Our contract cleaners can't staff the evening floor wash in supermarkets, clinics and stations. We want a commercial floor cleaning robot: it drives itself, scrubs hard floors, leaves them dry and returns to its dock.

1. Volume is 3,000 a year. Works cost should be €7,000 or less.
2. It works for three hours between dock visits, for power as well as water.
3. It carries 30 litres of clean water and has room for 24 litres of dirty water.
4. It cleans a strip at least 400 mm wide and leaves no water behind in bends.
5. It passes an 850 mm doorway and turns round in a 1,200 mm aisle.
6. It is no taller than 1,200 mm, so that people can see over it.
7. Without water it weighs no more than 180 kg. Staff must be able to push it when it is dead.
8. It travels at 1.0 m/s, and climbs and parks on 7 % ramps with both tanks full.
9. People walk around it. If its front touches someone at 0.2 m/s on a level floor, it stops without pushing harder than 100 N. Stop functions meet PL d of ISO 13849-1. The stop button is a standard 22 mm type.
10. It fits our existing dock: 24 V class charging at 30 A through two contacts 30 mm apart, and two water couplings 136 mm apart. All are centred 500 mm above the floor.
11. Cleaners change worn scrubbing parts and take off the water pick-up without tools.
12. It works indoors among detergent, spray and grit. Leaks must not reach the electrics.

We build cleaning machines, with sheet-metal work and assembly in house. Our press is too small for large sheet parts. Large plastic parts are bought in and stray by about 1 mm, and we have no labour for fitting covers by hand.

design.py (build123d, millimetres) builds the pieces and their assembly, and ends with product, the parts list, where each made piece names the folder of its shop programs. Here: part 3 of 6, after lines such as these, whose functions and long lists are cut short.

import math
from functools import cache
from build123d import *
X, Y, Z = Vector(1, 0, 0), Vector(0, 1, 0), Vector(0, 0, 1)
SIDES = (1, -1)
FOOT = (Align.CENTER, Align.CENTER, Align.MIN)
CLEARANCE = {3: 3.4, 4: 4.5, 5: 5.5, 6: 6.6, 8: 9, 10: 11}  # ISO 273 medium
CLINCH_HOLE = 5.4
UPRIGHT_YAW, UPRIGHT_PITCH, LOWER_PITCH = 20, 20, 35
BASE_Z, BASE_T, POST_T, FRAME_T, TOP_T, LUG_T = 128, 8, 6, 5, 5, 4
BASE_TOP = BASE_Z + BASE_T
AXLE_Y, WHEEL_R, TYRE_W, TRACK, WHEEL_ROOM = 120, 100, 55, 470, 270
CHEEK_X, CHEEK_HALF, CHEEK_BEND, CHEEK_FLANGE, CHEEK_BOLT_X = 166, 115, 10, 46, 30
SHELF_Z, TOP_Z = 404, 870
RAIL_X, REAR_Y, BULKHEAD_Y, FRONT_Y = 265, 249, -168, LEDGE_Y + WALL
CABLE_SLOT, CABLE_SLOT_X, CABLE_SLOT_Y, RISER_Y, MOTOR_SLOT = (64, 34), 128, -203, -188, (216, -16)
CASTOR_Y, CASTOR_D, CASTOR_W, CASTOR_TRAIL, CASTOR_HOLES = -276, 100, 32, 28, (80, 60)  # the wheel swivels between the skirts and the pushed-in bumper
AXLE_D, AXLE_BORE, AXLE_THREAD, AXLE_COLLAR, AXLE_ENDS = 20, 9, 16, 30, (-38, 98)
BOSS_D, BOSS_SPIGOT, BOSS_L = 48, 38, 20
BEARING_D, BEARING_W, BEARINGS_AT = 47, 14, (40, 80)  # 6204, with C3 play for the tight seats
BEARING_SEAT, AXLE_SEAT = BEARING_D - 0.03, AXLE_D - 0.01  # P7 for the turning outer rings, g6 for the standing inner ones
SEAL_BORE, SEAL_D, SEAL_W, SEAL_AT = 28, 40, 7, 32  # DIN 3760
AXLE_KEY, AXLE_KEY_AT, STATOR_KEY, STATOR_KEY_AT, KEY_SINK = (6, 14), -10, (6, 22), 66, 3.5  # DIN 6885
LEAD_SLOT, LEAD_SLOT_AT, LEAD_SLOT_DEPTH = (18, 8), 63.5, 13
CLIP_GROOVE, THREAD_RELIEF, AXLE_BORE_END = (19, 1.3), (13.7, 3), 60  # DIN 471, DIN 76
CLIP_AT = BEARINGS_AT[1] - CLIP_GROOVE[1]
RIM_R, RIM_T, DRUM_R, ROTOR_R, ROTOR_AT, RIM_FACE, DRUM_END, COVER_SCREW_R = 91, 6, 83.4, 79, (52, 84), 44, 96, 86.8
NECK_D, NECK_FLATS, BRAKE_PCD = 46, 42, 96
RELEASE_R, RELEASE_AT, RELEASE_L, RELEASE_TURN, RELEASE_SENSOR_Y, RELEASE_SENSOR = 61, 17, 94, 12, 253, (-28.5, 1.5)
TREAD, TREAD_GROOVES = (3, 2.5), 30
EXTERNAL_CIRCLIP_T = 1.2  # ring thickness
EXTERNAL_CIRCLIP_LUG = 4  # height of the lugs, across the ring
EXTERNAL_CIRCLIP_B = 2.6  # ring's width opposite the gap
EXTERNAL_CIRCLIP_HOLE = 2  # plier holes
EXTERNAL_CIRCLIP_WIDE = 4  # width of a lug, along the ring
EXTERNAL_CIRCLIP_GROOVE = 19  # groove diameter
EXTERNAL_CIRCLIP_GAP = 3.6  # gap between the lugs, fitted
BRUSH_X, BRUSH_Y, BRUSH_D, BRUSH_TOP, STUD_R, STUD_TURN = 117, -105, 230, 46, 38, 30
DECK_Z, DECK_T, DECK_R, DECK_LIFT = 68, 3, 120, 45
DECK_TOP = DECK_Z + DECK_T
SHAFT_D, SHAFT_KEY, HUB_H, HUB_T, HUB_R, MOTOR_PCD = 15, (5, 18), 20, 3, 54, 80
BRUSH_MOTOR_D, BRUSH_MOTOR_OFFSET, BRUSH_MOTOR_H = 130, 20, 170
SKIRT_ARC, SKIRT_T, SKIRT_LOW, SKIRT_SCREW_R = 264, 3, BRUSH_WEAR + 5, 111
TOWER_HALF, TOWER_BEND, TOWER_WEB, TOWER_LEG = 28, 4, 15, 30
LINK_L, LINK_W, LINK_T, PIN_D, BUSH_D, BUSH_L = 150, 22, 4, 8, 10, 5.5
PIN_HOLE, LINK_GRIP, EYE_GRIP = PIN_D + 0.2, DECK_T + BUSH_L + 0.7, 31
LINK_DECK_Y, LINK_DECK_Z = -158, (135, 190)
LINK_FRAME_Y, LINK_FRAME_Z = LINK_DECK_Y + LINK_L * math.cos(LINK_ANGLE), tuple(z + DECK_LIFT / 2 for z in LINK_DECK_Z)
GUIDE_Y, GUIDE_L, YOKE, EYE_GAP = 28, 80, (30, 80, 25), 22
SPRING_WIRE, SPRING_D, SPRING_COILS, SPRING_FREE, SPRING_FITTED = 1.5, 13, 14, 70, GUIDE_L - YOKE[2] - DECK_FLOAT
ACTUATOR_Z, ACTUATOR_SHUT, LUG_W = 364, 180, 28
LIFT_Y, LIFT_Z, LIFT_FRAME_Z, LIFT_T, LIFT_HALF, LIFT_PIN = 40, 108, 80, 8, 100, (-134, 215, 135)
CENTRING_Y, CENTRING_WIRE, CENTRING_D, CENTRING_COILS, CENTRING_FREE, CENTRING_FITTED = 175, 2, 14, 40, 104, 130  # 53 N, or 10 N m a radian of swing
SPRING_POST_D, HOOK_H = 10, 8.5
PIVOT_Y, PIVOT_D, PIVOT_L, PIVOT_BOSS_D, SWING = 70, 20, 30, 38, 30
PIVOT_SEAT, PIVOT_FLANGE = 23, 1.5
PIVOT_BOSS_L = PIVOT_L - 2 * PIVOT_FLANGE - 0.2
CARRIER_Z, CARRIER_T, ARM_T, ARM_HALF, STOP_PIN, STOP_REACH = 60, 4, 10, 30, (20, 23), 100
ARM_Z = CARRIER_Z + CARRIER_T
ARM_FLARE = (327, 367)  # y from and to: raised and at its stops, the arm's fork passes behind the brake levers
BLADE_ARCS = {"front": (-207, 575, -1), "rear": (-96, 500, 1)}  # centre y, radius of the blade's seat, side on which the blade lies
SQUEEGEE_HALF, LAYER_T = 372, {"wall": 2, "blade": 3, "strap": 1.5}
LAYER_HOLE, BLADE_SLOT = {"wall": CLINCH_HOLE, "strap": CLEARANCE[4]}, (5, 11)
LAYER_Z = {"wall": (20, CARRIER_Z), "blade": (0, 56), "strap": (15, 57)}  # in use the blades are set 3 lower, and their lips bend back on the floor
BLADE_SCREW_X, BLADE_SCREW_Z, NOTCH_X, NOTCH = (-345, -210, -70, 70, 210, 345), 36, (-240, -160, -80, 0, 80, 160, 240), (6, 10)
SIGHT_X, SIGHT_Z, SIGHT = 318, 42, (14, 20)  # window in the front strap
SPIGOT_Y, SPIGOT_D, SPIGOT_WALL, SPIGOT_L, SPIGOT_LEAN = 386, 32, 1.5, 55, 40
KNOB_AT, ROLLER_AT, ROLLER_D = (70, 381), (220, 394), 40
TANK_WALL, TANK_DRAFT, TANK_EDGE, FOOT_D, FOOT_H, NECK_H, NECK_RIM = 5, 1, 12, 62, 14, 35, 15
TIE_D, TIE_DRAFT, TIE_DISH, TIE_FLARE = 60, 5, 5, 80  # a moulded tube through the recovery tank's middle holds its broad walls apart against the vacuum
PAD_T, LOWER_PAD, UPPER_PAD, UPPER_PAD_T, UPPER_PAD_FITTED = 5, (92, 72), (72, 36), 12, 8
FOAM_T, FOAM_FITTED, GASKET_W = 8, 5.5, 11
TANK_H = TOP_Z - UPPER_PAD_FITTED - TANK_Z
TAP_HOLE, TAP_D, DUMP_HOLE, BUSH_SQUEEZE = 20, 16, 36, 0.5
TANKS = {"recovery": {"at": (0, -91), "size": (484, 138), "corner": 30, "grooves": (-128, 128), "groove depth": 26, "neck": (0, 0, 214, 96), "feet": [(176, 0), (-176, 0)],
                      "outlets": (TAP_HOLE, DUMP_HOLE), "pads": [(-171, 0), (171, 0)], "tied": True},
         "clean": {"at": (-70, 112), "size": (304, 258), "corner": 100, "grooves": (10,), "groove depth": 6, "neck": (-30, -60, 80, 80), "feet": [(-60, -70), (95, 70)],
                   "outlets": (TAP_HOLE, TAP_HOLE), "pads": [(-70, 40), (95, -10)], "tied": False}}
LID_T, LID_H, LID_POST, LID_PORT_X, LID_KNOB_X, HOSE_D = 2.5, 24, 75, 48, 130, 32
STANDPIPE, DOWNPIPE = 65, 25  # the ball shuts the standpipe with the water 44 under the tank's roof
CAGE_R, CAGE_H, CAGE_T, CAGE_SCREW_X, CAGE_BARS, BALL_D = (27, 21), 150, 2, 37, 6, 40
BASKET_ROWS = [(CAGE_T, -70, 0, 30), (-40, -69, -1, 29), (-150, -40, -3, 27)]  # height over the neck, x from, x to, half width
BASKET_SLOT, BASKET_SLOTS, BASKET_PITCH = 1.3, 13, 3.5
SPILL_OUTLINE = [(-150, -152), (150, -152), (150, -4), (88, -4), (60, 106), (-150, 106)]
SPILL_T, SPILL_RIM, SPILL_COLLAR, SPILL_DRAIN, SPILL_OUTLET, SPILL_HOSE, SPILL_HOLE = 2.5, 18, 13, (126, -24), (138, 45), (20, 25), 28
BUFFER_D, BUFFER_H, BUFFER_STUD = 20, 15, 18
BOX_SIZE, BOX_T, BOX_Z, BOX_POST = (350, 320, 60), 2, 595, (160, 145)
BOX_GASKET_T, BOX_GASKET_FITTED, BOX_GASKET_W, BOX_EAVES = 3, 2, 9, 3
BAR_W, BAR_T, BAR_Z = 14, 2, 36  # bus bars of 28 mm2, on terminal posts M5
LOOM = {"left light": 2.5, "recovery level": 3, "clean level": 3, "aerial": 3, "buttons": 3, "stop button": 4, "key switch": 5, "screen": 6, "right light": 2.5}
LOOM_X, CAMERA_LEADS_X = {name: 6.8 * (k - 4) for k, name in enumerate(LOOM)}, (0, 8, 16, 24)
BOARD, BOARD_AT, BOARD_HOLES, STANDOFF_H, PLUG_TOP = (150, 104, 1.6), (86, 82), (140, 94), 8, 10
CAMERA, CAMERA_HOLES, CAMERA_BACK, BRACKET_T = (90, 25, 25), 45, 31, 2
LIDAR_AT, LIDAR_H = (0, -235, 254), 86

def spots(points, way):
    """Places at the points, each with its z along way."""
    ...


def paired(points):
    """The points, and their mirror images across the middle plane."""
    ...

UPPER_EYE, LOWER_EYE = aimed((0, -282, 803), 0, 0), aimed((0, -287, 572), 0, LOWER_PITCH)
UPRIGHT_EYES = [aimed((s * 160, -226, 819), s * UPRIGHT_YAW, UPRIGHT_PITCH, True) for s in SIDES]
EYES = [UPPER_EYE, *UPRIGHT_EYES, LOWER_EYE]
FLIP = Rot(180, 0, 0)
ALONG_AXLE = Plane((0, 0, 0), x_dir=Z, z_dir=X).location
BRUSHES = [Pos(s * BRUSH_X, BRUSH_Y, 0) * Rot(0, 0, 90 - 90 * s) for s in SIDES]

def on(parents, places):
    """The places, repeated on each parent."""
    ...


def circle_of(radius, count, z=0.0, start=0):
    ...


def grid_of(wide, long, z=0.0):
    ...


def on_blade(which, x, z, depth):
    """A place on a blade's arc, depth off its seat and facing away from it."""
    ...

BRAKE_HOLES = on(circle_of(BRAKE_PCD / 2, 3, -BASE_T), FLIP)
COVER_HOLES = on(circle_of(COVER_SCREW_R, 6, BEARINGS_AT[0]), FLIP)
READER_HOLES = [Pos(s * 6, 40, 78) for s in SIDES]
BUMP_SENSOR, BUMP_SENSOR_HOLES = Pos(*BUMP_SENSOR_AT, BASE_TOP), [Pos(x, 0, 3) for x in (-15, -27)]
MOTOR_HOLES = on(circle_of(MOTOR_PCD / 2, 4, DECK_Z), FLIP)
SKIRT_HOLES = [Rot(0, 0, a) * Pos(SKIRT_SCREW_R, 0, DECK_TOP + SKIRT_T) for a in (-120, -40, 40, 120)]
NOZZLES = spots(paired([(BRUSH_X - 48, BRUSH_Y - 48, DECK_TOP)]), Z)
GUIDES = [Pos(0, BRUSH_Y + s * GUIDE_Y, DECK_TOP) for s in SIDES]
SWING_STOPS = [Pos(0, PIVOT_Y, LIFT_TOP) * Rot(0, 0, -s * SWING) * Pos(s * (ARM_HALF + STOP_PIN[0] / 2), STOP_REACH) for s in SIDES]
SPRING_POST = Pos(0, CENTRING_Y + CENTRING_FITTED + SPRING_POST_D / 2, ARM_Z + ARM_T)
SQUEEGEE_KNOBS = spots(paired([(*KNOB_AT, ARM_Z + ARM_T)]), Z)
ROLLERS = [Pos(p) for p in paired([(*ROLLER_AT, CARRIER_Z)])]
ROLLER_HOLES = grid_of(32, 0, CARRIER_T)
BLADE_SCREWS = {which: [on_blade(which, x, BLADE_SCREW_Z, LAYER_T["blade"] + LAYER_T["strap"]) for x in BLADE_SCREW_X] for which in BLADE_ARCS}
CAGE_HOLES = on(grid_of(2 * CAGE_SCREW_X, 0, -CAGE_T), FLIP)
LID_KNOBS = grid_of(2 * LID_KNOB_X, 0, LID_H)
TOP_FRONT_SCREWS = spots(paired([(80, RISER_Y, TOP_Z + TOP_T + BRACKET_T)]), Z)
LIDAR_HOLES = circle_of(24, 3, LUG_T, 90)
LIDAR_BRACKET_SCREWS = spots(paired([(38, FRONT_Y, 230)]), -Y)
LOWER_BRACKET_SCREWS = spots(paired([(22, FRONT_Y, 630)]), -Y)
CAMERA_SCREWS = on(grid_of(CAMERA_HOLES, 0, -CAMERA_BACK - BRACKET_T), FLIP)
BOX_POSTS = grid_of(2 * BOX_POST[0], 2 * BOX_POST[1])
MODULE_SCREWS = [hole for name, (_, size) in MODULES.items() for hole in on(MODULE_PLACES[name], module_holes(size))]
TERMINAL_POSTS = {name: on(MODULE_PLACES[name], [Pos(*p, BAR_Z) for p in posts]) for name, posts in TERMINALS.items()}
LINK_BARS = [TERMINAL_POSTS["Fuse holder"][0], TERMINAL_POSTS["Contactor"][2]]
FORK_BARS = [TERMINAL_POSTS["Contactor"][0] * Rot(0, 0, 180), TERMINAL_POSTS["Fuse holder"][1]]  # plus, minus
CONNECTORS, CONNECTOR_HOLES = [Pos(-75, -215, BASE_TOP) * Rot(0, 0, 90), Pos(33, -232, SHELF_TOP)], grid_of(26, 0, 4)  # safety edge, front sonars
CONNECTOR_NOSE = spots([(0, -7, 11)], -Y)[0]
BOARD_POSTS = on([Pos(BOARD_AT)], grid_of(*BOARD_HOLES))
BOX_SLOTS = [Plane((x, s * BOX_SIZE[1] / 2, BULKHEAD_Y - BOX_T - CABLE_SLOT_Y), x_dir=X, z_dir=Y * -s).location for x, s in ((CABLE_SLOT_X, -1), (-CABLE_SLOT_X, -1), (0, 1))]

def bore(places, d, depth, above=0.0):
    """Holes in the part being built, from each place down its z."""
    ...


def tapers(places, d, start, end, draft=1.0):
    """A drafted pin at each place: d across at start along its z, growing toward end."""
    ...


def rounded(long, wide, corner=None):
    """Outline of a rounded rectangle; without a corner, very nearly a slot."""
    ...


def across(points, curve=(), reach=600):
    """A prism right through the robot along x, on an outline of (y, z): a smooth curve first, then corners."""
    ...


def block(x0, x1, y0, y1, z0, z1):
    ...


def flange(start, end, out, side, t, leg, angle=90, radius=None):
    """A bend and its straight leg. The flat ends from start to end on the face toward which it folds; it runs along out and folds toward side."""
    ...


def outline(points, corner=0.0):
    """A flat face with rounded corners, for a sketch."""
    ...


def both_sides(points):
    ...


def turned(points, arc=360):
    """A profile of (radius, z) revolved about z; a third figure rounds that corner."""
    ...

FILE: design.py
def make_camera_bridge():
    t, z, edges, legs = BRACKET_T, TOP_Z + TOP_T, [], []
    for eye, pitch, half, past in ((UPRIGHT_EYES[0], UPRIGHT_PITCH, 12, 31), (UPPER_EYE, 0, 32, 12), (UPRIGHT_EYES[1], UPRIGHT_PITCH, 12, 31)):
        seat = Plane(eye * Pos(0, 0, -CAMERA_BACK))
        out = Vector(seat.z_dir.X, seat.z_dir.Y).normalized()
        up = Z * math.cos(math.radians(pitch)) + out * math.sin(math.radians(pitch))
        rise, setback = (z + t - seat.origin.Z) / up.Z, 2 * t * math.tan(math.radians(90 + pitch) / 2)
        middle = seat.origin + up * rise - out * setback - Z * t
        a, b = middle + Z.cross(out) * half, middle - Z.cross(out) * half
        edges += [a - out * 8, a, b, b - out * 8]
        legs.append(flange(a, b, out, -Z, t, rise - setback + past, 90 + pitch))
    corners = [(p.X, p.Y) for p in edges]
    with BuildPart() as bridge:
        with BuildSketch(Plane.XY.offset(z)):
            add(outline([(150, -160), *corners[:4], (60, -214), *corners[4:8], (-60, -214), *corners[8:], (-150, -160)]))
            with Locations((0, RISER_Y)):
                RectangleRounded(*CABLE_SLOT, 8, mode=Mode.SUBTRACT)
        extrude(amount=t)
        add(legs)
        bore(on(EYES[:3], CAMERA_SCREWS), CLEARANCE[3], t + 1, 1)
        bore(TOP_FRONT_SCREWS, CLEARANCE[5], t)
    return bridge.part


def make_camera_bracket():
    t, y, a = BRACKET_T, FRONT_Y + FRAME_T, math.radians(LOWER_PITCH)
    seat = (LOWER_EYE * Pos(0, 0, -CAMERA_BACK)).position
    rise, setback = (seat.Y - y) / math.sin(a), 2 * t * math.tan(a / 2)
    z = seat.Z + rise * math.cos(a) + setback
    with BuildPart() as bracket:
        add(block(-32, 32, y, y + t, z, 640))
        add(flange((-32, y + t, z), (32, y + t, z), -Z, Y, t, rise - setback + 12, LOWER_PITCH))
        bore(on([LOWER_EYE], CAMERA_SCREWS), CLEARANCE[3], t + 1, 1)
        bore(LOWER_BRACKET_SCREWS, CLINCH_HOLE, 10)
    return bracket.part


def make_lidar_bracket():
    t, y, z = LUG_T, FRONT_Y + FRAME_T + 2 * LUG_T, LIDAR_AT[2]
    with BuildPart() as bracket:
        add(block(-47, 47, y, LIDAR_AT[1] + 52, z, z + t))  # a roof over the lidar and its plug, against drips from the bowls
        add(flange((-47, y, z), (47, y, z), -Y, -Z, t, 32))
        bore(on([Pos(LIDAR_AT)], LIDAR_HOLES), CLEARANCE[4], t)
        bore(LIDAR_BRACKET_SCREWS, 4, 10)
    return bracket.part


def make_electronics_box():
    t, x, y = BOX_T, BOX_SIZE[0] / 2 - 2 * BOX_T, BOX_SIZE[1] / 2 - 2 * BOX_T
    with BuildPart() as box:
        with BuildSketch():
            Rectangle(2 * x, 2 * y)
            with GridLocations(2 * x, 2 * y, 2, 2):
                Circle(t, mode=Mode.SUBTRACT)  # corner reliefs
        extrude(amount=-t)
        for s in SIDES:
            add(flange((s * x, t - y, 0), (s * x, y - t, 0), X * s, Z, t, BOX_SIZE[2] - t - BOX_GASKET_FITTED))
            add(flange((t - x, s * y, 0), (x - t, s * y, 0), Y * s, Z, t, BOX_SIZE[2] - t - BOX_GASKET_FITTED))
        with BuildSketch(*[Plane(p) for p in BOX_SLOTS]):
            RectangleRounded(*CABLE_SLOT, 8)
        extrude(amount=t, mode=Mode.SUBTRACT)
        bore(BOX_POSTS, CLEARANCE[4], 6)
        bore(MODULE_SCREWS, CLINCH_HOLE, 6)
        bore(BOARD_POSTS, 4.2, t)
    return box.part


def make_box_lid():
    with BuildPart() as lid:
        with BuildSketch():
            RectangleRounded(*(v + 2 * BOX_EAVES for v in BOX_SIZE[:2]), 6)
        extrude(amount=BOX_T)
        bore(BOX_POSTS, CLEARANCE[4], 0, BOX_T)
    return lid.part


def make_box_gasket():
    with BuildPart() as gasket:
        with BuildSketch():
            RectangleRounded(*(v + 2 * BOX_EAVES for v in BOX_SIZE[:2]), 6)
            RectangleRounded(*(v + 2 * (BOX_EAVES - BOX_GASKET_W) for v in BOX_SIZE[:2]), 3, mode=Mode.SUBTRACT)
        extrude(amount=BOX_GASKET_T)
    return gasket.part


def make_link_bar():
    """From the fuse to a contactor, or from that to the other."""
    pitch = (TERMINAL_POSTS["Contactor"][3].position - LINK_BARS[0].position).Y
    with BuildPart() as bar:
        with BuildSketch():
            with Locations((0, pitch / 2)):
                RectangleRounded(BAR_W, pitch + BAR_W, 3)
                with GridLocations(0, pitch, 1, 2):
                    Circle(CLEARANCE[5] / 2, mode=Mode.SUBTRACT)
        extrude(amount=BAR_T)
    return bar.part


def make_fork_bar():
    """From the last contactor, or from the fuse block's minus post, to both drivers."""
    (x, y, _), r = TERMINAL_POSTS["Brush driver"][1].position - FORK_BARS[1].position, BAR_W / 2
    with BuildPart() as bar:
        with BuildSketch():
            add(outline(both_sides([(x + r, -r), (x + r, y + r), (x - r, y + r), (x - r, r)]), 3))
            with Locations((0, 0), (x, y), (-x, y)):
                Circle(CLEARANCE[5] / 2, mode=Mode.SUBTRACT)
        extrude(amount=BAR_T)
    return bar.part


def make_control_board():
    with BuildPart() as board:
        Box(*BOARD, align=FOOT)
        bore(grid_of(*BOARD_HOLES), 3.2, 0, BOARD[2])
    return board.part


# ---------------------------------------------------------------- wheel drive

def axle_profile():
    """(radius, z) from the threaded end to the outer end, without the grooves."""
    (start, end), (first, second), r, thread, seal = AXLE_ENDS, BEARINGS_AT, AXLE_D / 2, AXLE_THREAD / 2, SEAL_BORE / 2
    slide, seat, shoulder = r - 0.015, AXLE_SEAT / 2, 0.5 - BOSS_L
    return [(thread - 1, start), (thread, start + 1), (thread, shoulder), (slide - 0.5, shoulder), (slide, shoulder + 0.5), (slide, 0), (AXLE_COLLAR / 2, 0),
            (AXLE_COLLAR / 2, SEAL_AT - 3), (seal, SEAL_AT - 3), (seal, first - 1), (seal - 0.5, first), (seat, first), (seat, end - 1), (seat - 0.5, end)]


def make_axle():
    (start, end), clip, shoulder = AXLE_ENDS, CLIP_AT, 0.5 - BOSS_L
    with BuildPart() as axle:
        add(turned([(0, start), *axle_profile(), (0, end)]))
        for d, z0, z1 in ((CLIP_GROOVE[0], clip, clip + CLIP_GROOVE[1]), (THREAD_RELIEF[0], shoulder - THREAD_RELIEF[1], shoulder)):
            add(turned([(d / 2, z0), (12, z0), (12, z1), (d / 2, z1)]), mode=Mode.SUBTRACT)
        add(turned([(0, start), (AXLE_BORE / 2, start), (AXLE_BORE / 2, AXLE_BORE_END), (0, AXLE_BORE_END + 1.6)]), mode=Mode.SUBTRACT)
        with BuildSketch(Plane.YZ.offset(AXLE_D / 2 - KEY_SINK)):
            for key, z in ((AXLE_KEY, AXLE_KEY_AT), (STATOR_KEY, STATOR_KEY_AT)):
                with Locations((0, z)):
                    SlotOverall(*key[::-1], rotation=90)
        extrude(amount=5, mode=Mode.SUBTRACT)
        with BuildSketch(Plane.YZ.offset(LEAD_SLOT_DEPTH - AXLE_D / 2)):  # way of the stator's lead
            with Locations((0, LEAD_SLOT_AT)):
                SlotOverall(*LEAD_SLOT, rotation=90)
        extrude(amount=-AXLE_D, mode=Mode.SUBTRACT)
    return axle.part


def drum_profile(stock=0.0):
    """The drum's section; with stock, as it is cast."""
    seat, second, bore_r = BEARING_SEAT / 2, BEARINGS_AT[1], ROTOR_R + 0.03
    if stock:
        hub = [(19, second + BEARING_W - stock), (seat - stock - 0.6, second + BEARING_W - stock, 0.8), (seat - stock, second)]
        rim = [(bore_r - 1.6, ROTOR_AT[1]), (bore_r - stock, RIM_FACE - stock), (RIM_R + stock + 0.3, RIM_FACE - stock)]
    else:
        hub = [(19, second + BEARING_W), (seat, second + BEARING_W), (seat, second + 0.5), (seat + 0.5, second)]
        rim = [(bore_r - 1.6, ROTOR_AT[1]), (bore_r, ROTOR_AT[1]), (bore_r, RIM_FACE + 0.5), (bore_r + 0.5, RIM_FACE), (RIM_R, RIM_FACE)]
    return [(0, DRUM_END + 3.5), (18.5, DRUM_END + 3.5, 1), *hub, (27, second), (27.6, DRUM_END - 4, 1.5), (ROTOR_R - 2, DRUM_END - 4, 1.5), *rim, (RIM_R + stock, RIM_FACE + RIM_T),
            (DRUM_R, RIM_FACE + RIM_T, 0.8), (DRUM_R - 1, DRUM_END, 3), (27, DRUM_END, 2), (21, DRUM_END + 7, 2), (0, DRUM_END + 7)]


def make_wheel_drum():
    with BuildPart() as drum:
        add(turned(drum_profile()))
        bore(COVER_HOLES, 4, 12)
    return drum.part


def wheel_cover_body(stock=0.0):
    """The cover with the flats that drive the brake's disc; with stock, as it is cast."""
    first, seat, seal, spigot = BEARINGS_AT[0], BEARING_SEAT / 2, SEAL_D / 2, ROTOR_R
    if stock:
        rim = [(RIM_R, RIM_FACE + stock), (spigot + 1.4 * stock, RIM_FACE + stock, 0.8), (spigot + stock, RIM_FACE + 3)]
        hub = [(29 + 1.6 * stock, RIM_FACE + 3 + stock), (29 + stock, first + BEARING_W), (seat - stock, first + BEARING_W), (seat - 2 * stock, first + stock, 0.8), (seal - stock, first + stock),
               (seal - 1.7 * stock, SEAL_AT + stock, 0.8), (16, SEAL_AT + stock)]
    else:
        rim = [(RIM_R, RIM_FACE), (spigot, RIM_FACE), (spigot, RIM_FACE + 2.5), (spigot - 0.5, RIM_FACE + 3)]
        hub = [(29, RIM_FACE + 3), (29, first + BEARING_W - 0.5), (28.5, first + BEARING_W), (seat + 0.5, first + BEARING_W), (seat, first + BEARING_W - 0.5), (seat, first),
               (seal + 0.4, first), (seal, first - 0.7), (seal, SEAL_AT), (16, SEAL_AT)]
    body = turned([(17, 10), (NECK_D / 2 - 0.3, 10), (NECK_D / 2 + 0.1, SEAL_AT - 3), (26, SEAL_AT), (29, first - 2), (31, first), (RIM_R - 0.2, first), *rim,
                   (spigot - 3, RIM_FACE + 3), (spigot - 4, RIM_FACE, 1), (32, RIM_FACE, 1), (31 - stock / 3, RIM_FACE + 3 + stock), *hub])
    flats = [across([(s * (NECK_FLATS / 2 - 0.2), 9), (s * (NECK_FLATS / 2 + 0.1), 24), (s * 30, 26), (s * 30, 9)], reach=30) for s in SIDES]
    return body.cut(*flats)


def make_wheel_cover():
    with BuildPart() as cover:
        add(wheel_cover_body())
        bore(COVER_HOLES, CLEARANCE[4], 5)
    return cover.part


def make_tyre():
    middle = TRACK / 2 - CHEEK_X
    with BuildPart() as tyre:
        with Locations((0, 0, middle)):
            Cylinder(WHEEL_R, TYRE_W)
        fillet(tyre.edges().filter_by(GeomType.CIRCLE), 6)
        with Locations(*circle_of(WHEEL_R, TREAD_GROOVES, middle, 180 / TREAD_GROOVES)):  # cross grooves break the water film
            Box(2 * TREAD[1], TREAD[0], TYRE_W, mode=Mode.SUBTRACT)
        step = RIM_FACE + RIM_T + 0.6
        add(turned([(0, 40), (RIM_R + 0.4, 40), (RIM_R + 0.1, step), (DRUM_R + 0.03, step, 1), (DRUM_R - 1, DRUM_END + 2), (0, DRUM_END + 2)]), mode=Mode.SUBTRACT)
    return tyre.part


# ---------------------------------------------------------------- brush deck

def make_deck_plate():
    with BuildPart() as deck:
        with BuildSketch(Plane((0, BRUSH_Y, DECK_Z))):
            with GridLocations(2 * BRUSH_X, 0, 2, 1):
                Circle(DECK_R)
            Rectangle(80, 144)
            with GridLocations(2 * BRUSH_X, 0, 2, 1):
                Circle(22.7, mode=Mode.SUBTRACT)  # pilots of the gear cases
        extrude(amount=DECK_T)
        bore(on(BRUSHES, MOTOR_HOLES), CLEARANCE[6], 8)
        bore(GUIDES, 6.2, DECK_T)
        bore(on(BRUSHES, SKIRT_HOLES), CLEARANCE[5], 8)
        bore(NOZZLES, 10.5, DECK_T)
    return deck.part


def link_channel(foot, y, heights, way):
    """An upright channel whose two legs point along way and carry the links' pins at y."""
    flat, web, top = TOWER_HALF - DECK_T - TOWER_BEND, y - way * TOWER_WEB, heights[1] + 13
    with BuildPart() as channel:
        add(block(-flat, flat, *sorted((web, web - way * DECK_T)), foot, top))
        add([flange((s * flat, web, foot), (s * flat, web, top), X * s, Y * way, DECK_T, TOWER_LEG - TOWER_BEND, radius=TOWER_BEND) for s in SIDES])
        bore(spots([(TOWER_HALF, y, z) for z in heights], X), PIN_HOLE, 2 * TOWER_HALF)
    return channel.part


def make_deck_tower():
    return link_channel(DECK_TOP, LINK_DECK_Y, LINK_DECK_Z, 1)


def make_link_bracket():
    return link_channel(BASE_TOP, LINK_FRAME_Y, LINK_FRAME_Z, -1)


def make_link():
    with BuildPart() as link:
        with BuildSketch():
            with Locations((LINK_L / 2, 0)):
                SlotCenterToCenter(LINK_L, LINK_W)
                with GridLocations(LINK_L, 0, 2, 1):
                    Circle(BUSH_D / 2, mode=Mode.SUBTRACT)
        extrude(amount=LINK_T)
    return link.part


def make_yoke():
    with BuildPart() as yoke:
        Box(*YOKE)
        Hole(EYE_GAP / 2)
        with GridLocations(0, 2 * GUIDE_Y, 1, 2):
            Hole(PIN_HOLE / 2)
        bore(spots([(YOKE[0] / 2, 0, 0)], X), PIN_HOLE, YOKE[0])
    return yoke.part


def make_deck_spring():
    with BuildPart() as spring:
        Cylinder(SPRING_D / 2, SPRING_FITTED, align=FOOT)
        Hole(SPRING_D / 2 - SPRING_WIRE)
    return spring.part


def make_brush_hub():
    key, r = SHAFT_KEY[0] / 2 + 0.03, SHAFT_D / 2 + 0.03
    with BuildPart() as hub:
        with BuildSketch():
            Circle(HUB_R)
            for a in (0, 120, 240):  # twist slots for either way of turning, each with a sprung nib before both ends
                SlotArc(Edge.make_circle(STUD_R, start_angle=a - STUD_TURN, end_angle=a + STUD_TURN), 8.4, mode=Mode.SUBTRACT)
                with Locations(Rot(0, 0, a) * Pos(STUD_R, 0)):
                    Circle(6.8, mode=Mode.SUBTRACT)
                for s in SIDES:
                    nib = a + s * (STUD_TURN - 4.5)
                    SlotArc(Edge.make_circle(STUD_R + 7.2, start_angle=nib + 4 * s - 18, end_angle=nib + 4 * s + 18), 2, mode=Mode.SUBTRACT)
                    with Locations(Rot(0, 0, nib) * Pos(STUD_R + 4.8, 0)):
                        Circle(1.2)
        extrude(amount=HUB_T)
        with BuildSketch(Plane.XY.offset(HUB_T)):
            Circle(r + 3.3)
            with Locations((r - 0.5, 0)):  # wall round the keyway
                Circle(6.6)
        extrude(amount=HUB_H - HUB_T, taper=1)
        rib = Solid.make_loft([Wire.make_polygon([(x, -1.2, 2), (x, 1.2, 2), (x, 0.9, top), (x, -0.9, top)]) for x, top in ((r + 1, 14), (HUB_R - 2, 5))], True)
        add([Rot(0, 0, a) * rib for a in (60, 180, 300)])
        with BuildSketch():
            Circle(r)
            Rectangle(r + 2.3, 2 * key, align=(Align.MIN, Align.CENTER))
        extrude(amount=HUB_H, mode=Mode.SUBTRACT)
    return hub.part


def make_skirt():
    r, top = DECK_R + 0.3, DECK_TOP + SKIRT_T
    with BuildPart() as skirt:
        add(Rot(0, 0, -SKIRT_ARC / 2) * turned([(r - 18, DECK_TOP), (r, DECK_TOP), (r + 1.2, SKIRT_LOW), (r + 1.2 + SKIRT_T, SKIRT_LOW), (r + SKIRT_T, top - 1.5), (r + 1.5, top), (r - 18, top)], SKIRT_ARC))
        bore(SKIRT_HOLES, CLEARANCE[5], SKIRT_T)
    return skirt.part


# ---------------------------------------------------------------- squeegee

def make_lift_frame():
    x, y, _ = LIFT_PIN
    with BuildPart() as frame:
        with BuildSketch(Plane.XY.offset(LIFT_FRAME_Z)):
            sides = both_sides([(103, 155), (103, 120), (LIFT_HALF - 14, 100), (LIFT_HALF - 14, LIFT_Y + 32), (LIFT_HALF, LIFT_Y + 22), (LIFT_HALF, LIFT_Y - LUG_W / 2)])
            add(outline([*sides, (x - 21, y - 20), (x - 21, y + 20), (x + 21, y + 20), (-45, CENTRING_Y), (45, CENTRING_Y)]))
            with Locations((0, PIVOT_Y)):
                Circle(PIVOT_BOSS_D / 2 + 0.1, mode=Mode.SUBTRACT)
            with Locations((0, CENTRING_Y - 6)):  # eye for the centring spring's hook
                Circle(2.5, mode=Mode.SUBTRACT)
        extrude(amount=LIFT_T)
        bore(SWING_STOPS, STOP_PIN[0] + 0.2, LIFT_T)
    return frame.part


def make_centring_spring():
    """It pulls along the arm, so that the raised squeegee comes back to the middle."""
    with BuildPart() as spring:
        Cylinder(CENTRING_D / 2, CENTRING_FITTED, align=FOOT)
        Hole(CENTRING_D / 2 - CENTRING_WIRE)
    return spring.part


def make_swing_stop():
    with BuildPart() as pin:
        Cylinder(STOP_PIN[0] / 2, STOP_PIN[1], align=FOOT)
    return pin.part


def make_pivot_boss():
    r, seat, long = PIVOT_BOSS_D / 2, PIVOT_SEAT / 2, PIVOT_BOSS_L
    with BuildPart() as boss:
        add(turned([(seat, 0), (r, 0), (r, long - 0.5), (r - 0.5, long), (seat + 0.5, long), (seat, long - 0.5)]))
    return boss.part


def make_squeegee_arm():
    x, y = KNOB_AT
    with BuildPart() as arm:
        with BuildSketch(Plane.XY.offset(ARM_Z)):
            add(outline(both_sides([(ARM_HALF, PIVOT_Y - 24), (ARM_HALF, ARM_FLARE[0]), (x + 22, ARM_FLARE[1]), (x + 22, y + 18), (26, y + 18), (26, y - 32)]), 12))
            with Locations((0, PIVOT_Y)):
                Circle(8, mode=Mode.SUBTRACT)
        extrude(amount=ARM_T)
        bore(SQUEEGEE_KNOBS, CLEARANCE[8], ARM_T)
        bore([SPRING_POST], 6, ARM_T)
    return arm.part


def make_carrier():
    with BuildPart() as carrier:
        with BuildSketch(Plane.XY.offset(CARRIER_Z)):
            front, rear = ([on_blade(which, x, 0, 6).position for x in (-SQUEEGEE_HALF, 0, SQUEEGEE_HALF)] for which in BLADE_ARCS)
            with BuildLine():
                ThreePointArc(*front)
                ThreePointArc(*rear)
                Line(front[0], rear[0])
                Line(front[2], rear[2])
            make_face()
            with Locations(*paired([(ROLLER_AT[0], ROLLER_AT[1] - 20)])):  # ears for the support wheels
                RectangleRounded(48, 78, 8)
            with Locations((0, SPIGOT_Y)):
                SlotOverall(32, 28, rotation=90, mode=Mode.SUBTRACT)
        extrude(amount=CARRIER_T, dir=Z)
        bore(SQUEEGEE_KNOBS, CLEARANCE[8], ARM_T + CARRIER_T)
        bore(on(ROLLERS, ROLLER_HOLES), CLEARANCE[5], CARRIER_T)
    return carrier.part


def layer_arc(which, layer):
    """Inner radius and half angle."""
    (_, radius, side), t = BLADE_ARCS[which], LAYER_T[layer]
    near = radius + side * {"wall": -t, "blade": 0, "strap": LAYER_T["blade"]}[layer]
    return min(near, near + side * t), math.degrees(math.asin((SQUEEGEE_HALF - 8 * (layer == "wall")) / radius))


def squeegee_layer(which, layer):
    """The carrier's wall, the blade on it, or the strap that clamps the blade."""
    centre, (near, half), (low, high), t = BLADE_ARCS[which][0], layer_arc(which, layer), LAYER_Z[layer], LAYER_T[layer]
    with BuildPart() as strip:
        add(Pos(0, centre) * Rot(0, 0, 90 - half) * turned([(near, low), (near + t, low), (near + t, high), (near, high)], 2 * half))
        if layer in LAYER_HOLE:
            bore(BLADE_SCREWS[which], LAYER_HOLE[layer], 7, 1)
        for x, z, wide, tall in layer_windows(which, layer):
            with Locations(on_blade(which, x, z, 0)):
                Box(tall, wide, 14, mode=Mode.SUBTRACT)
    return strip.part


def layer_windows(which, layer):
    """Slots by which a blade is set lower, notches that let the water in under the front blade, and sight windows in its strap."""
    slots = [(x, BLADE_SCREW_Z + (BLADE_SLOT[1] - BLADE_SLOT[0]) / 2, *BLADE_SLOT) for x in BLADE_SCREW_X if layer == "blade"]
    return slots + {("front", "blade"): [(x, 0, NOTCH[0], 2 * NOTCH[1]) for x in NOTCH_X], ("front", "strap"): [(s * SIGHT_X, SIGHT_Z, *SIGHT) for s in SIDES]}.get((which, layer), [])


def make_front_wall():
    return squeegee_layer("front", "wall")


def make_rear_wall():
    return squeegee_layer("rear", "wall")


def make_front_blade():
    return squeegee_layer("front", "blade")


def make_rear_blade():
    return squeegee_layer("rear", "blade")


def make_front_strap():
    return squeegee_layer("front", "strap")


def make_rear_strap():
    return squeegee_layer("rear", "strap")


def make_suction_spigot():
    with BuildPart() as spigot:
        with BuildSketch(Plane.XY.offset(SPIGOT_L)):
            Circle(SPIGOT_D / 2)
            Circle(SPIGOT_D / 2 - SPIGOT_WALL, mode=Mode.SUBTRACT)
        extrude(amount=-SPIGOT_L - SPIGOT_D)
        split(bisect_by=Plane(Rot(-SPIGOT_LEAN, 0, 0)))
    return spigot.part


# ---------------------------------------------------------------- tanks

def neck_face(long, wide, grow=0.0):
    """A slot, or a circle where it is as long as wide."""
    if long == wide:
        return Face(Wire.make_circle(wide / 2 + grow))
    return SlotOverall(long + 2 * grow, wide + 2 * grow, mode=Mode.PRIVATE).face()


@cache
def tank_body(which, wall):
    """A tank with its stiffening grooves and tie, neck and two sump feet, at a depth of wall under its surface."""
    tank = TANKS[which]
    (long, wide), (neck_x, neck_y, *neck) = tank["size"], tank["neck"]
    with BuildPart() as body:
        with BuildSketch(Plane.XY.offset(TANK_H / 2)) as plan:
            Rectangle(long, wide)
            fillet(plan.vertices().group_by(Axis.Y)[-1].sort_by(Axis.X)[0], tank["corner"])
            fillet([v for v in plan.vertices() if abs(v.X) > long / 2 - 1 and abs(v.Y) > wide / 2 - 1], 30)
            with Locations(*[(x, s * (wide / 2 + 30 - tank["groove depth"])) for x in tank["grooves"] for s in SIDES]):
                Circle(30, mode=Mode.SUBTRACT)
            fillet([v for v in plan.vertices() if abs(v.Y) > wide / 2 - 0.1 and any(abs(v.X - x) < 35 for x in tank["grooves"])], 25)
            if wall:
                offset(amount=-wall)
        for s in SIDES:
            extrude(plan.sketch, TANK_H / 2 - wall, Z, taper=TANK_DRAFT) if s > 0 else mirror(about=Plane.XY.offset(TANK_H / 2))
        rims = body.edges().group_by(Axis.Z)
        fillet(rims[0] + rims[-1], TANK_EDGE - wall)
        with BuildSketch(Plane((neck_x, neck_y, TANK_H - wall))):
            add(neck_face(*neck, -wall))
        extrude(amount=NECK_H, taper=TANK_DRAFT)
        with BuildSketch(*[Plane((x, y, wall), z_dir=-Z) for x, y in tank["feet"]]):
            Circle(FOOT_D / 2 - wall)
        extrude(amount=FOOT_H, taper=TANK_DRAFT)
        levels = body.faces().filter_by(Axis.Z).group_by(Axis.Z)
        fillet([e for f in levels[1] + levels[2] for w in f.inner_wires() for e in w.edges()], 3 + wall)
        levels = body.faces().filter_by(Axis.Z).group_by(Axis.Z)
        fillet([e for f in levels[0] + levels[3] for e in f.edges()], 6 - wall)
        if tank["tied"]:
            cores = [spots([(0, 0, TANK_H / 2)], Y * s)[0] for s in SIDES]
            add(tapers(cores, TIE_D + 2 * wall, 0, wide, TIE_DRAFT), mode=Mode.SUBTRACT)
            add(tapers(cores, TIE_D, wide / 2 - TIE_DISH - wall, wide / 2 + 1, TIE_FLARE), mode=Mode.SUBTRACT)
            fillet(body.edges(Select.NEW).filter_by(GeomType.CIRCLE), TANK_EDGE - wall)
    return body.part


def tank(which):
    data, outside, inside = TANKS[which], tank_body(which, 0), tank_body(which, TANK_WALL)
    x, y, long, wide = data["neck"]
    with BuildPart() as shell:
        add(outside)
        add(inside, mode=Mode.SUBTRACT)
        with BuildSketch(Plane((x, y, TANK_H + NECK_H))):
            add(neck_face(long, wide, -NECK_RIM))
        extrude(amount=-TANK_WALL - 1, mode=Mode.SUBTRACT)
        for foot, d in zip(data["feet"], data["outlets"]):
            bore(spots([(*foot, -FOOT_H)], -Z), d, TANK_WALL + 1)
        bore([Pos(*data["pads"][0], TANK_H)], TAP_HOLE, TANK_WALL + 1)
    return shell.part


def make_recovery_tank():
    return tank("recovery")


def make_clean_tank():
    return tank("clean")


def tank_pad(t, d, hole):
    with BuildPart() as pad:
        Cylinder(d / 2, t, align=FOOT)
        Hole(hole / 2)
    return pad.part


def make_lower_pad():
    return tank_pad(PAD_T, *LOWER_PAD)


def make_upper_pad():
    """Foam, squeezed by a third: it takes up the scatter in the tanks' height."""
    return tank_pad(UPPER_PAD_T, *UPPER_PAD)


def make_lid_gasket():
    long, wide = TANKS["recovery"]["neck"][2:]
    with BuildPart() as gasket:
        with BuildSketch():
            SlotOverall(long, wide)
            SlotOverall(long - 2 * GASKET_W, wide - 2 * GASKET_W, mode=Mode.SUBTRACT)
        extrude(amount=FOAM_T)
    return gasket.part

def make_tank_lid():
    (long, wide), ports = TANKS["recovery"]["neck"][2:], grid_of(2 * LID_PORT_X, 0)
    with BuildPart() as lid:
        with BuildSketch():
            add(outline(both_sides([(LID_KNOB_X - 34, -wide / 2 - 5), (LID_KNOB_X + 16, 0), (LID_KNOB_X - 34, wide / 2 + 5)]), 12))
        extrude(amount=LID_T, dir=Z)
        rib = lambda z, grow: Wire.make_polygon([(x, y, z) for x, y in both_sides([(90 + 0.4 * grow, -wide / 2 - grow), (LID_KNOB_X + 1.4 * grow, 0), (90 + 0.4 * grow, wide / 2 + grow)])])
        outer, inner = (Solid.make_loft([rib(1, 1.2 * s), rib(LID_H - 1, 0.9 * s)], True) for s in SIDES)
        add(outer.cut(inner))  # ribs from knob to knob, over the gasket
        fillet(lid.edges(Select.NEW), LID_T / 2)
        outer, inner = (Solid.make_loft([Pos(0, 0, z) * rounded(long + d, wide + d) for z, d in sizes], True) for sizes in (((1, 3), (-3.5, 2.8)), ((1, -1.2), (-3.5, -1))))
        add(outer.cut(inner))  # rim that grips the gasket
        land = NECK_RIM + GASKET_W
        outer, inner = (Solid.make_loft([Pos(0, 0, z) * rounded(long - land + s * d, wide - land + s * d) for z, d in ((1, 2.2), (-FOAM_FITTED, 1.9))], True) for s in SIDES)
        add(outer.cut(inner, block(-long, 6, -wide, wide, -FOAM_T, CAGE_T - FOAM_FITTED)))  # stop rib: it lands on the neck and on the basket's flange
        add(tapers(LID_KNOBS, 11, 0, 1 - LID_H, 0.6) + tapers(on(ports[:1], CAGE_HOLES), 6.5, -CAGE_T - 11, -CAGE_T - 1))
        add(tapers(LID_KNOBS, CLEARANCE[5], 1, -LID_H - 1, 0.6) + tapers(on(ports[:1], CAGE_HOLES), 2.2, -CAGE_T - 9, 0, 0.5), mode=Mode.SUBTRACT)
        add(tapers(ports, HOSE_D - 0.4, LID_T + 20, LID_T, 0.6))
        for port, deep in zip(ports, (STANDPIPE, DOWNPIPE)):
            add(tapers([port], HOSE_D + 0.4, -deep, 0, 0.6))
            add(tapers([port], HOSE_D - 5, LID_T + 21, -deep - 1, 0.6), mode=Mode.SUBTRACT)
    return lid.part


def cage_room():
    return turned([(0, CAGE_T - CAGE_H), (CAGE_R[1], CAGE_T - CAGE_H), (CAGE_R[0], -CAGE_T), (0, -CAGE_T)])


def make_float_cage():
    """A cup of bars that hangs under the lid, shut on the side toward the inlet."""
    (wide, narrow), t, bars, bar_w = CAGE_R, CAGE_T, CAGE_BARS, 7
    with BuildPart() as cup:
        with BuildSketch():
            Circle(wide + 4)
            SlotCenterToCenter(2 * CAGE_SCREW_X, 12)
            Circle(wide + 0.4, mode=Mode.SUBTRACT)
        extrude(amount=-t)
        with Locations((0, 0, -CAGE_H)):
            Cylinder(narrow, t, align=FOOT)
            Cylinder(2, t, align=FOOT, mode=Mode.SUBTRACT)
        bar = Solid.make_loft([Pos(r + t / 2 - 0.5, 0, z) * Wire.make_rect(t + 1, w) for r, z, w in ((wide, -t, bar_w), (narrow, -CAGE_H, bar_w - 3))], True)
        add([Rot(0, 0, 360 * (k + 0.5) / bars) * bar for k in range(bars)])
        add(Rot(0, 0, 90) * turned([(narrow - 1, -CAGE_H), (narrow + t - 0.2, -CAGE_H), (wide + t - 0.2, -t), (wide - 1, -t)], 180))
        add(cage_room(), mode=Mode.SUBTRACT)
        bore(CAGE_HOLES, 3.2, t)
    return cup.part


def basket_body(wall):
    body = Solid.make_loft([Pos((x0 + x1) / 2, 0, z) * rounded(x1 - x0 - 2 * wall, 2 * (half - wall), 4 - wall) for z, x0, x1, half in BASKET_ROWS], True)
    return body & block(-99, 99, -99, 99, BASKET_ROWS[-1][0] + wall, 99)


def make_debris_basket():
    """It hangs in the tank's neck and lifts out by hand. Only its sloping side is slotted, so that the spray leaves away from the float."""
    (long, wide), t, (_, knee, floor) = TANKS["recovery"]["neck"][2:], CAGE_T, (Vector(x, 0, z) for z, x, _, _ in BASKET_ROWS)
    with BuildPart() as basket:
        with BuildSketch():
            add(neck_face(long, wide, -GASKET_W - 0.5))
            split(bisect_by=Plane.YZ.offset(t), keep=Keep.BOTTOM)
        extrude(amount=t)
        add(basket_body(0))
        add(basket_body(t), mode=Mode.SUBTRACT)
        with BuildSketch(Plane(knee + (floor - knee) * 0.03, x_dir=-Y, z_dir=Z)):
            with GridLocations(BASKET_PITCH, 0, BASKET_SLOTS, 1):
                add(outline(both_sides([(BASKET_SLOT / 2 + 0.4, -1), (BASKET_SLOT / 2, t + 0.1)])))
        extrude(amount=(floor - knee).length, dir=floor - knee, mode=Mode.SUBTRACT)
    return basket.part


def make_spill_tray():
    """A rubber tray on the top plate that grips both necks, and leads what is spilt or overflows into a hose."""
    t, plan = SPILL_T, outline(SPILL_OUTLINE, 12)
    collars, necks = ([Pos(tank["at"]) * Pos(tank["neck"][:2]) * neck_face(*tank["neck"][2:], grow - 0.8) for tank in TANKS.values()] for grow in (t, 0))
    studs = on([Pos(TANKS["recovery"]["at"])], grid_of(2 * LID_KNOB_X, 0))
    with BuildPart() as tray:
        extrude(plan, SPILL_RIM, Z)
        with BuildSketch(Plane.XY.offset(t)):
            add(plan)
            offset(amount=-t)
        extrude(amount=SPILL_RIM, mode=Mode.SUBTRACT)
        add([Solid.extrude(face, Z * SPILL_COLLAR) for face in collars])
        add([Solid.extrude(face, Z * SPILL_RIM) for face in necks], mode=Mode.SUBTRACT)
        for place in studs:
            discs((6 + 2 * t, 0, SPILL_RIM), at=place)
        bore(studs, 6, 0, SPILL_RIM)
        discs((SPILL_HOSE[0], -25, 0), at=Pos(SPILL_DRAIN))
        bore([Pos(*SPILL_DRAIN, t)], SPILL_HOSE[0] - 4, 30)
    return tray.part


def make_filler_cap():
    r = TANKS["clean"]["neck"][3] / 2 - NECK_RIM
    with BuildPart() as cap:
        with BuildSketch():
            Circle(r + 13)
            Circle(1, mode=Mode.SUBTRACT)  # vent
        extrude(amount=2)
        with BuildSketch(-Plane.XY):
            Circle(r + 0.7)  # squeezed into the neck
        extrude(amount=10, taper=0.6)
        with BuildSketch(Plane.XY.offset(-10)):
            Circle(r - 1.6)
        extrude(amount=10, taper=1, mode=Mode.SUBTRACT)
    return cap.part


# ---------------------------------------------------------------- bought parts

def discs(*steps, at=Pos()):
    """Adds round steps (diameter, from, to) along the z of a place to the part being built."""
    add([at * Solid.make_cylinder(d / 2, z1 - z0, Plane((0, 0, z0))) for d, z0, z1 in steps])


def hexagon(flats, z0, z1):
    corners = [(flats / math.sqrt(3) * math.cos(k * math.pi / 3), flats / math.sqrt(3) * math.sin(k * math.pi / 3), z0) for k in range(6)]
    return Solid.extrude(Face(Wire.make_polygon(corners)), Z * (z1 - z0))


def barbs(places, d=10, long=16):
    """Adds hollow hose tails that stand on the places."""
    for place in places:
        discs((d, -2, long), (d + 1, long - 7, long - 4), at=place)
    bore(places, d - 3.5, 8, long)


@cache
def make_screw(kind, d, length):
    """Socket cap (ISO 4762), button (ISO 7380) or pan head tapping screw."""
    head, high, key = {"cap": {3: (5.5, 3, 2.5), 4: (7, 4, 3), 5: (8.5, 5, 4), 6: (10, 6, 5), 8: (13, 8, 6)},
                       "button": {4: (7.6, 2.2, 2.5), 5: (9.5, 2.75, 3), 6: (10.5, 3.3, 4), 8: (14, 4.4, 5)}, "tapping": {d: (1.9 * d, 0.83 * d, 0.6 * d)}}[kind][d]
    with BuildPart() as screw:
        discs((d, -length, 0), (head, 0, high))
        fillet(screw.edges().group_by(Axis.Z)[-1], high * {"cap": 0.1, "button": 0.85, "tapping": 0.4}[kind])
        add(hexagon(key, 0.45 * high, high), mode=Mode.SUBTRACT)
    return screw.part


@cache
def make_nut(d, flats, high):
    with BuildPart() as nut:
        add(hexagon(flats, 0, high))
        Hole(d / 2)
    return nut.part


@cache
def make_lock_nut(d):
    flats, high, total = {5: (8, 4.7, 6.2), 6: (10, 5.2, 7)}[d]
    with BuildPart() as nut:
        add(hexagon(flats, 0, high))
        discs((flats - 0.6, high, total))
        Hole(d / 2)
    return nut.part


def make_weld_nut():
    with BuildPart() as nut:
        Box(14, 14, 6.5, align=FOOT)
        Hole(4)
    return nut.part


@cache
def make_sleeve(inside, *steps):
    """A clinch nut, grommet or sealing bush: round steps with a hole through them."""
    with BuildPart() as sleeve:
        discs(*steps)
        Hole(inside / 2)
    return sleeve.part


@cache
def make_ring(inside, outside, high):
    with BuildPart() as plain:
        Cylinder(outside / 2, high, align=FOOT)
        Hole(inside / 2)
    return plain.part


@cache
def make_clip(groove, outside, t, gap):
    with BuildPart() as clip:
        Cylinder(outside / 2, t, align=FOOT)
        Hole(groove / 2)
        add(block(0, outside, -gap / 2, gap / 2, 0, t), mode=Mode.SUBTRACT)
    return clip.part


def make_external_circlip_ring():
    inner = EXTERNAL_CIRCLIP_GROOVE / 2  # it sits on the groove's floor
    across = EXTERNAL_CIRCLIP_GAP / 2 + EXTERNAL_CIRCLIP_WIDE / 2  # from the middle to a plier hole
    with BuildPart() as ring:
        with BuildSketch() as flat:
            with Locations((0, 0.2 * EXTERNAL_CIRCLIP_B)):
                Circle(inner + 0.8 * EXTERNAL_CIRCLIP_B)  # off centre: the ring thins towards its lugs
            with Locations((-across, -0.6 * inner), (across, -0.6 * inner)):
                Rectangle(EXTERNAL_CIRCLIP_WIDE, inner + EXTERNAL_CIRCLIP_LUG, align=(Align.CENTER, Align.MAX))
            Circle(inner + EXTERNAL_CIRCLIP_LUG, mode=Mode.INTERSECT)
            Circle(inner, mode=Mode.SUBTRACT)
            Rectangle(EXTERNAL_CIRCLIP_GAP, inner + 2 * EXTERNAL_CIRCLIP_LUG, align=(Align.CENTER, Align.MAX), mode=Mode.SUBTRACT)
            fillet(flat.vertices(), 0.15 * EXTERNAL_CIRCLIP_B)
            down = math.sqrt((inner + EXTERNAL_CIRCLIP_LUG - EXTERNAL_CIRCLIP_HOLE) ** 2 - across**2)
            with Locations((-across, -down), (across, -down)):
                Circle(EXTERNAL_CIRCLIP_HOLE / 2, mode=Mode.SUBTRACT)  # for the pliers
        extrude(amount=EXTERNAL_CIRCLIP_T)
    return ring.part


@cache
def make_clevis_pin(grip):
    with BuildPart() as pin:
        discs((13, 0, 2.5), (PIN_D - 0.04, -grip, 0), (6, -grip - 0.75, -grip), (PIN_D - 0.04, -grip - 3, -grip - 0.75))
        chamfer(pin.edges().group_by(Axis.Z)[0], 0.8)
    return pin.part


@cache
def make_bush(d, seat, long, rim, rim_t):
    with BuildPart() as bush:
        discs((seat, rim_t - long, 0), (rim, 0, rim_t))
        Hole(d / 2 + 0.02)
    return bush.part


def make_shoulder_screw(d, long, thread, tail):
    head, high = {8: (13, 5.5), 12: (18, 9), 20: (30, 14)}[d]  # ISO 7379
    with BuildPart() as screw:
        discs((thread, -tail, 0), (d - 0.03, 0, long), (head, long, long + high))
        add(hexagon(d / 2, long + 2, long + d), mode=Mode.SUBTRACT)
    return screw.part


def make_spring_post(hook, high):
    """A screw-in anchor with a groove for a spring's hook."""
    with BuildPart() as post:
        discs((6, -ARM_T, 0), (SPRING_POST_D, 0, hook - 1.5), (6, 0, high), (SPRING_POST_D, hook + 1.5, high))
        add(hexagon(4, high - 4, high), mode=Mode.SUBTRACT)
    return post.part


def make_thumb_screw(d, long):
    with BuildPart() as screw:  # DIN 653
        discs((d, -long, 0), (4 * d, 0, 3.5))
        chamfer(screw.edges().group_by(Axis.Z)[-1], 0.5)
    return screw.part


def make_key(wide, long):
    with BuildPart() as key:
        with BuildSketch(Plane.YZ):
            SlotOverall(long, wide, rotation=90)
        extrude(amount=wide)
    return key.part


@cache
def make_spacer(d, long):
    with BuildPart() as spacer:
        add(hexagon(d + 3 + 2 * (long > 100), 0, long))
        discs((d, -6, 0))
        bore([Pos(0, 0, long)], d, 12)
    return spacer.part


@cache
def make_knob(across_lobes, d, long=0):
    """A star knob with a stud, or tapped right through."""
    with BuildPart() as knob:
        discs((0.45 * across_lobes, 0, 0.3 * across_lobes), (across_lobes, 0.3 * across_lobes, 0.62 * across_lobes))
        discs((d, -long, 0)) if long else Hole(d / 2)
        bore(circle_of(0.56 * across_lobes, 6, across_lobes), 0.32 * across_lobes, 0.8 * across_lobes)
    return knob.part


def make_buffer():
    with BuildPart() as buffer:
        discs((BUFFER_D, -BUFFER_H, 0), (6, -BUFFER_H - BUFFER_STUD, BUFFER_STUD))
    return buffer.part


def make_grommet(t, leads=()):
    """An open edge ring; with leads (x, y, d), an entry plate that seals round each."""
    long, wide = CABLE_SLOT
    with BuildPart() as grommet:
        for grow, z, high in ((3, -1.5, 1.5), (0, 0, t), (3, t, 1.5)):
            with BuildSketch(Plane.XY.offset(z)):
                RectangleRounded(long + grow, wide + grow, 8 + grow / 2)
                if not leads:
                    RectangleRounded(long - 3, wide - 3, 6.5, mode=Mode.SUBTRACT)
            extrude(amount=high)
        for x, y, d in leads:
            bore([Pos(x, y)], d, 2, t + 2)
    return grommet.part


def loom_row(y):
    return [(LOOM_X[name], y, d) for name, d in LOOM.items()]


def make_lead_socket():
    with BuildPart() as socket:
        add([block(-18, 18, -7, 7, 0, 4), block(-8, 8, -7, 7, 4, 18)])
        discs((12, 0, 10), at=CONNECTOR_NOSE)
        add(CONNECTOR_NOSE * block(4.5, 7, -1, 1, 1, 10), mode=Mode.SUBTRACT)  # keyway
        bore(CONNECTOR_HOLES, CLEARANCE[4], 4)
    return socket.part


def make_lead_plug():
    with BuildPart() as plug:
        discs((15, 1, 15), (12, 15, 34))
        bore([Pos(0, 0, 10)], 12, 10)
        add(block(4.5, 6.5, -1, 1, 1, 10))
    return plug.part


def make_flat_sensor():
    """It senses upward, over its origin."""
    with BuildPart() as sensor:
        add([block(-33, 8, -8, 8, 0, 3), block(-8, 8, -8, 8, 0, 8)])
        bore(BUMP_SENSOR_HOLES, CLEARANCE[4], 3)
    return sensor.part


def make_barrel_sensor():
    with BuildPart() as sensor:
        discs((8, *RELEASE_SENSOR))
    return sensor.part


def make_castor_plate():
    with BuildPart() as plate:
        with BuildSketch():
            RectangleRounded(100, 85, 8)
        extrude(amount=-3)
        discs((58, -7.8, -3), (12, -15.7, -7.8), (18, -18.7, -15.7))
        bore(grid_of(*CASTOR_HOLES), CLEARANCE[8], 3)
    return plate.part


def make_castor_fork():
    axle = CASTOR_D / 2 - BASE_Z
    with BuildPart() as fork:
        add(across([(-32, -13), (32, -13), (CASTOR_TRAIL + 13, axle), (CASTOR_TRAIL + 6, axle - 12), (CASTOR_TRAIL - 9, axle - 10), (-32, -23)], reach=24.5))
        add(block(-22, 22, -60, 60, -120, -15.5), mode=Mode.SUBTRACT)
        discs((64, -13, -8))
        bore([Pos()], 12.2, 20)
        discs((10, -31, 31), (17, -31, -24.5), (17, 24.5, 31), at=Pos(0, CASTOR_TRAIL, axle) * ALONG_AXLE)
    return fork.part


def make_small_wheel(d, wide, hub, axle):
    with BuildPart() as wheel:
        Cylinder(d / 2, wide)
        fillet(wheel.edges().filter_by(GeomType.CIRCLE), wide / 6)
        bore([Pos(0, 0, wide / 2), FLIP * Pos(0, 0, wide / 2)], 0.68 * d, wide / 4)
        Cylinder(1.1 * axle, hub - 0.4)
        Hole(axle / 2 + 0.1)
    return wheel.part


def make_roller_fork():
    axle = ROLLER_D / 2 - CARRIER_Z
    with BuildPart() as fork:
        add(block(-22, 22, -17, 17, -5, 0))
        add(across([(-16, -4), (16, -4), (6, axle - 7), (-6, axle - 7)], reach=11))
        add(block(-9, 9, -20, 20, -60, -5), mode=Mode.SUBTRACT)
        discs((6, -13, 13), at=Pos(0, 0, axle) * ALONG_AXLE)
        bore(ROLLER_HOLES, 5, 10)
    return fork.part


def make_stator():
    z0, z1, gap = BEARINGS_AT[0] + BEARING_W, CLIP_AT, ROTOR_R - 7.6
    with BuildPart() as stator:
        add(turned([(AXLE_D / 2 + 0.02, z0), (14, z0), (18, z0 + 2), (18, 72), (50, 72), (50, 53), (gap, 53), (gap, 83), (50, 83), (50, 78), (15, 78), (14, z1), (AXLE_D / 2 + 0.02, z1)]))
        with BuildSketch(Plane.XY.offset(48)):  # windings
            with PolarLocations(61, 27):
                Rectangle(16, 10)
        extrude(amount=40)
        add([block(0, AXLE_D / 2 + 2.8, -AXLE_KEY[0] / 2, AXLE_KEY[0] / 2, z0, z1), block(-20, 0, -4.5, 4.5, z0, 72)], mode=Mode.SUBTRACT)
        bore(READER_HOLES, CLEARANCE[3], 6)
    return stator.part


def make_encoder_reader():
    with BuildPart() as reader:
        add(block(-10, 10, 33.6, 46, 48, 72))
        bore(READER_HOLES, 3, 14)
    return reader.part


def make_brake_body():
    with BuildPart() as brake:
        add(turned([(26, 0), (55, 0), (55, 24), (26, 24), (26, 20), (41, 20), (41, 14), (26, 14)]))
        for s in SIDES:  # a fork for the release lever on either side
            add(block(-7, 7, *sorted((s * 52, s * (RELEASE_R + 7))), RELEASE_AT - 7, RELEASE_AT + 7))
            add(block(-2.05, 2.05, *sorted((s * 55.5, s * 70)), 0, 25), mode=Mode.SUBTRACT)
            bore(spots([(7, s * RELEASE_R, RELEASE_AT)], X), 5.04, 14)
        bore(BRAKE_HOLES, 5, BASE_T + 12)
    return brake.part


def make_brake_lever():
    """It reaches out behind the tyre, under the hem, and stays past centre when it is swung outward: the robot can then be pushed, but a sensor keeps it from driving."""
    with BuildPart() as lever:
        add(block(-5, 5, 0, RELEASE_L - 20, -2, 2))
        discs((10, -2, 2), (5, -7, 7))
        discs((13, RELEASE_L - 28, RELEASE_L), at=Rot(-90, 0, 0))
        fillet(lever.edges().group_by(Axis.Y)[-1], 4)
    return lever.part


def make_brake_disc():
    with BuildPart() as disc:
        with BuildSketch(Plane.XY.offset(14.1)):
            Circle(40)
            add(Face(Wire.make_circle(NECK_D / 2)) & Face.make_rect(60, NECK_FLATS + 0.2), mode=Mode.SUBTRACT)
        extrude(amount=5.8)
    return disc.part


def make_brush_motor():
    top = DECK_TOP + BRUSH_MOTOR_H
    with BuildPart() as motor:
        discs((BRUSH_MOTOR_D, DECK_TOP + 66, top), at=Pos(BRUSH_MOTOR_OFFSET, 0))
        fillet(motor.edges().filter_by(GeomType.CIRCLE), 6)
        discs((45, DECK_Z, DECK_TOP), (104, DECK_TOP, DECK_TOP + 14), (92, DECK_TOP + 14, DECK_TOP + 68))
        discs((16, top, top + 10), at=Pos(-20, 0))
        bore(MOTOR_HOLES, 6, 16)
        bore([Pos(0, 0, DECK_TOP + 40)], 20.06, 50)
        bore([Pos(0, 0, DECK_TOP + 40)], 60, 12.2)
    return motor.part
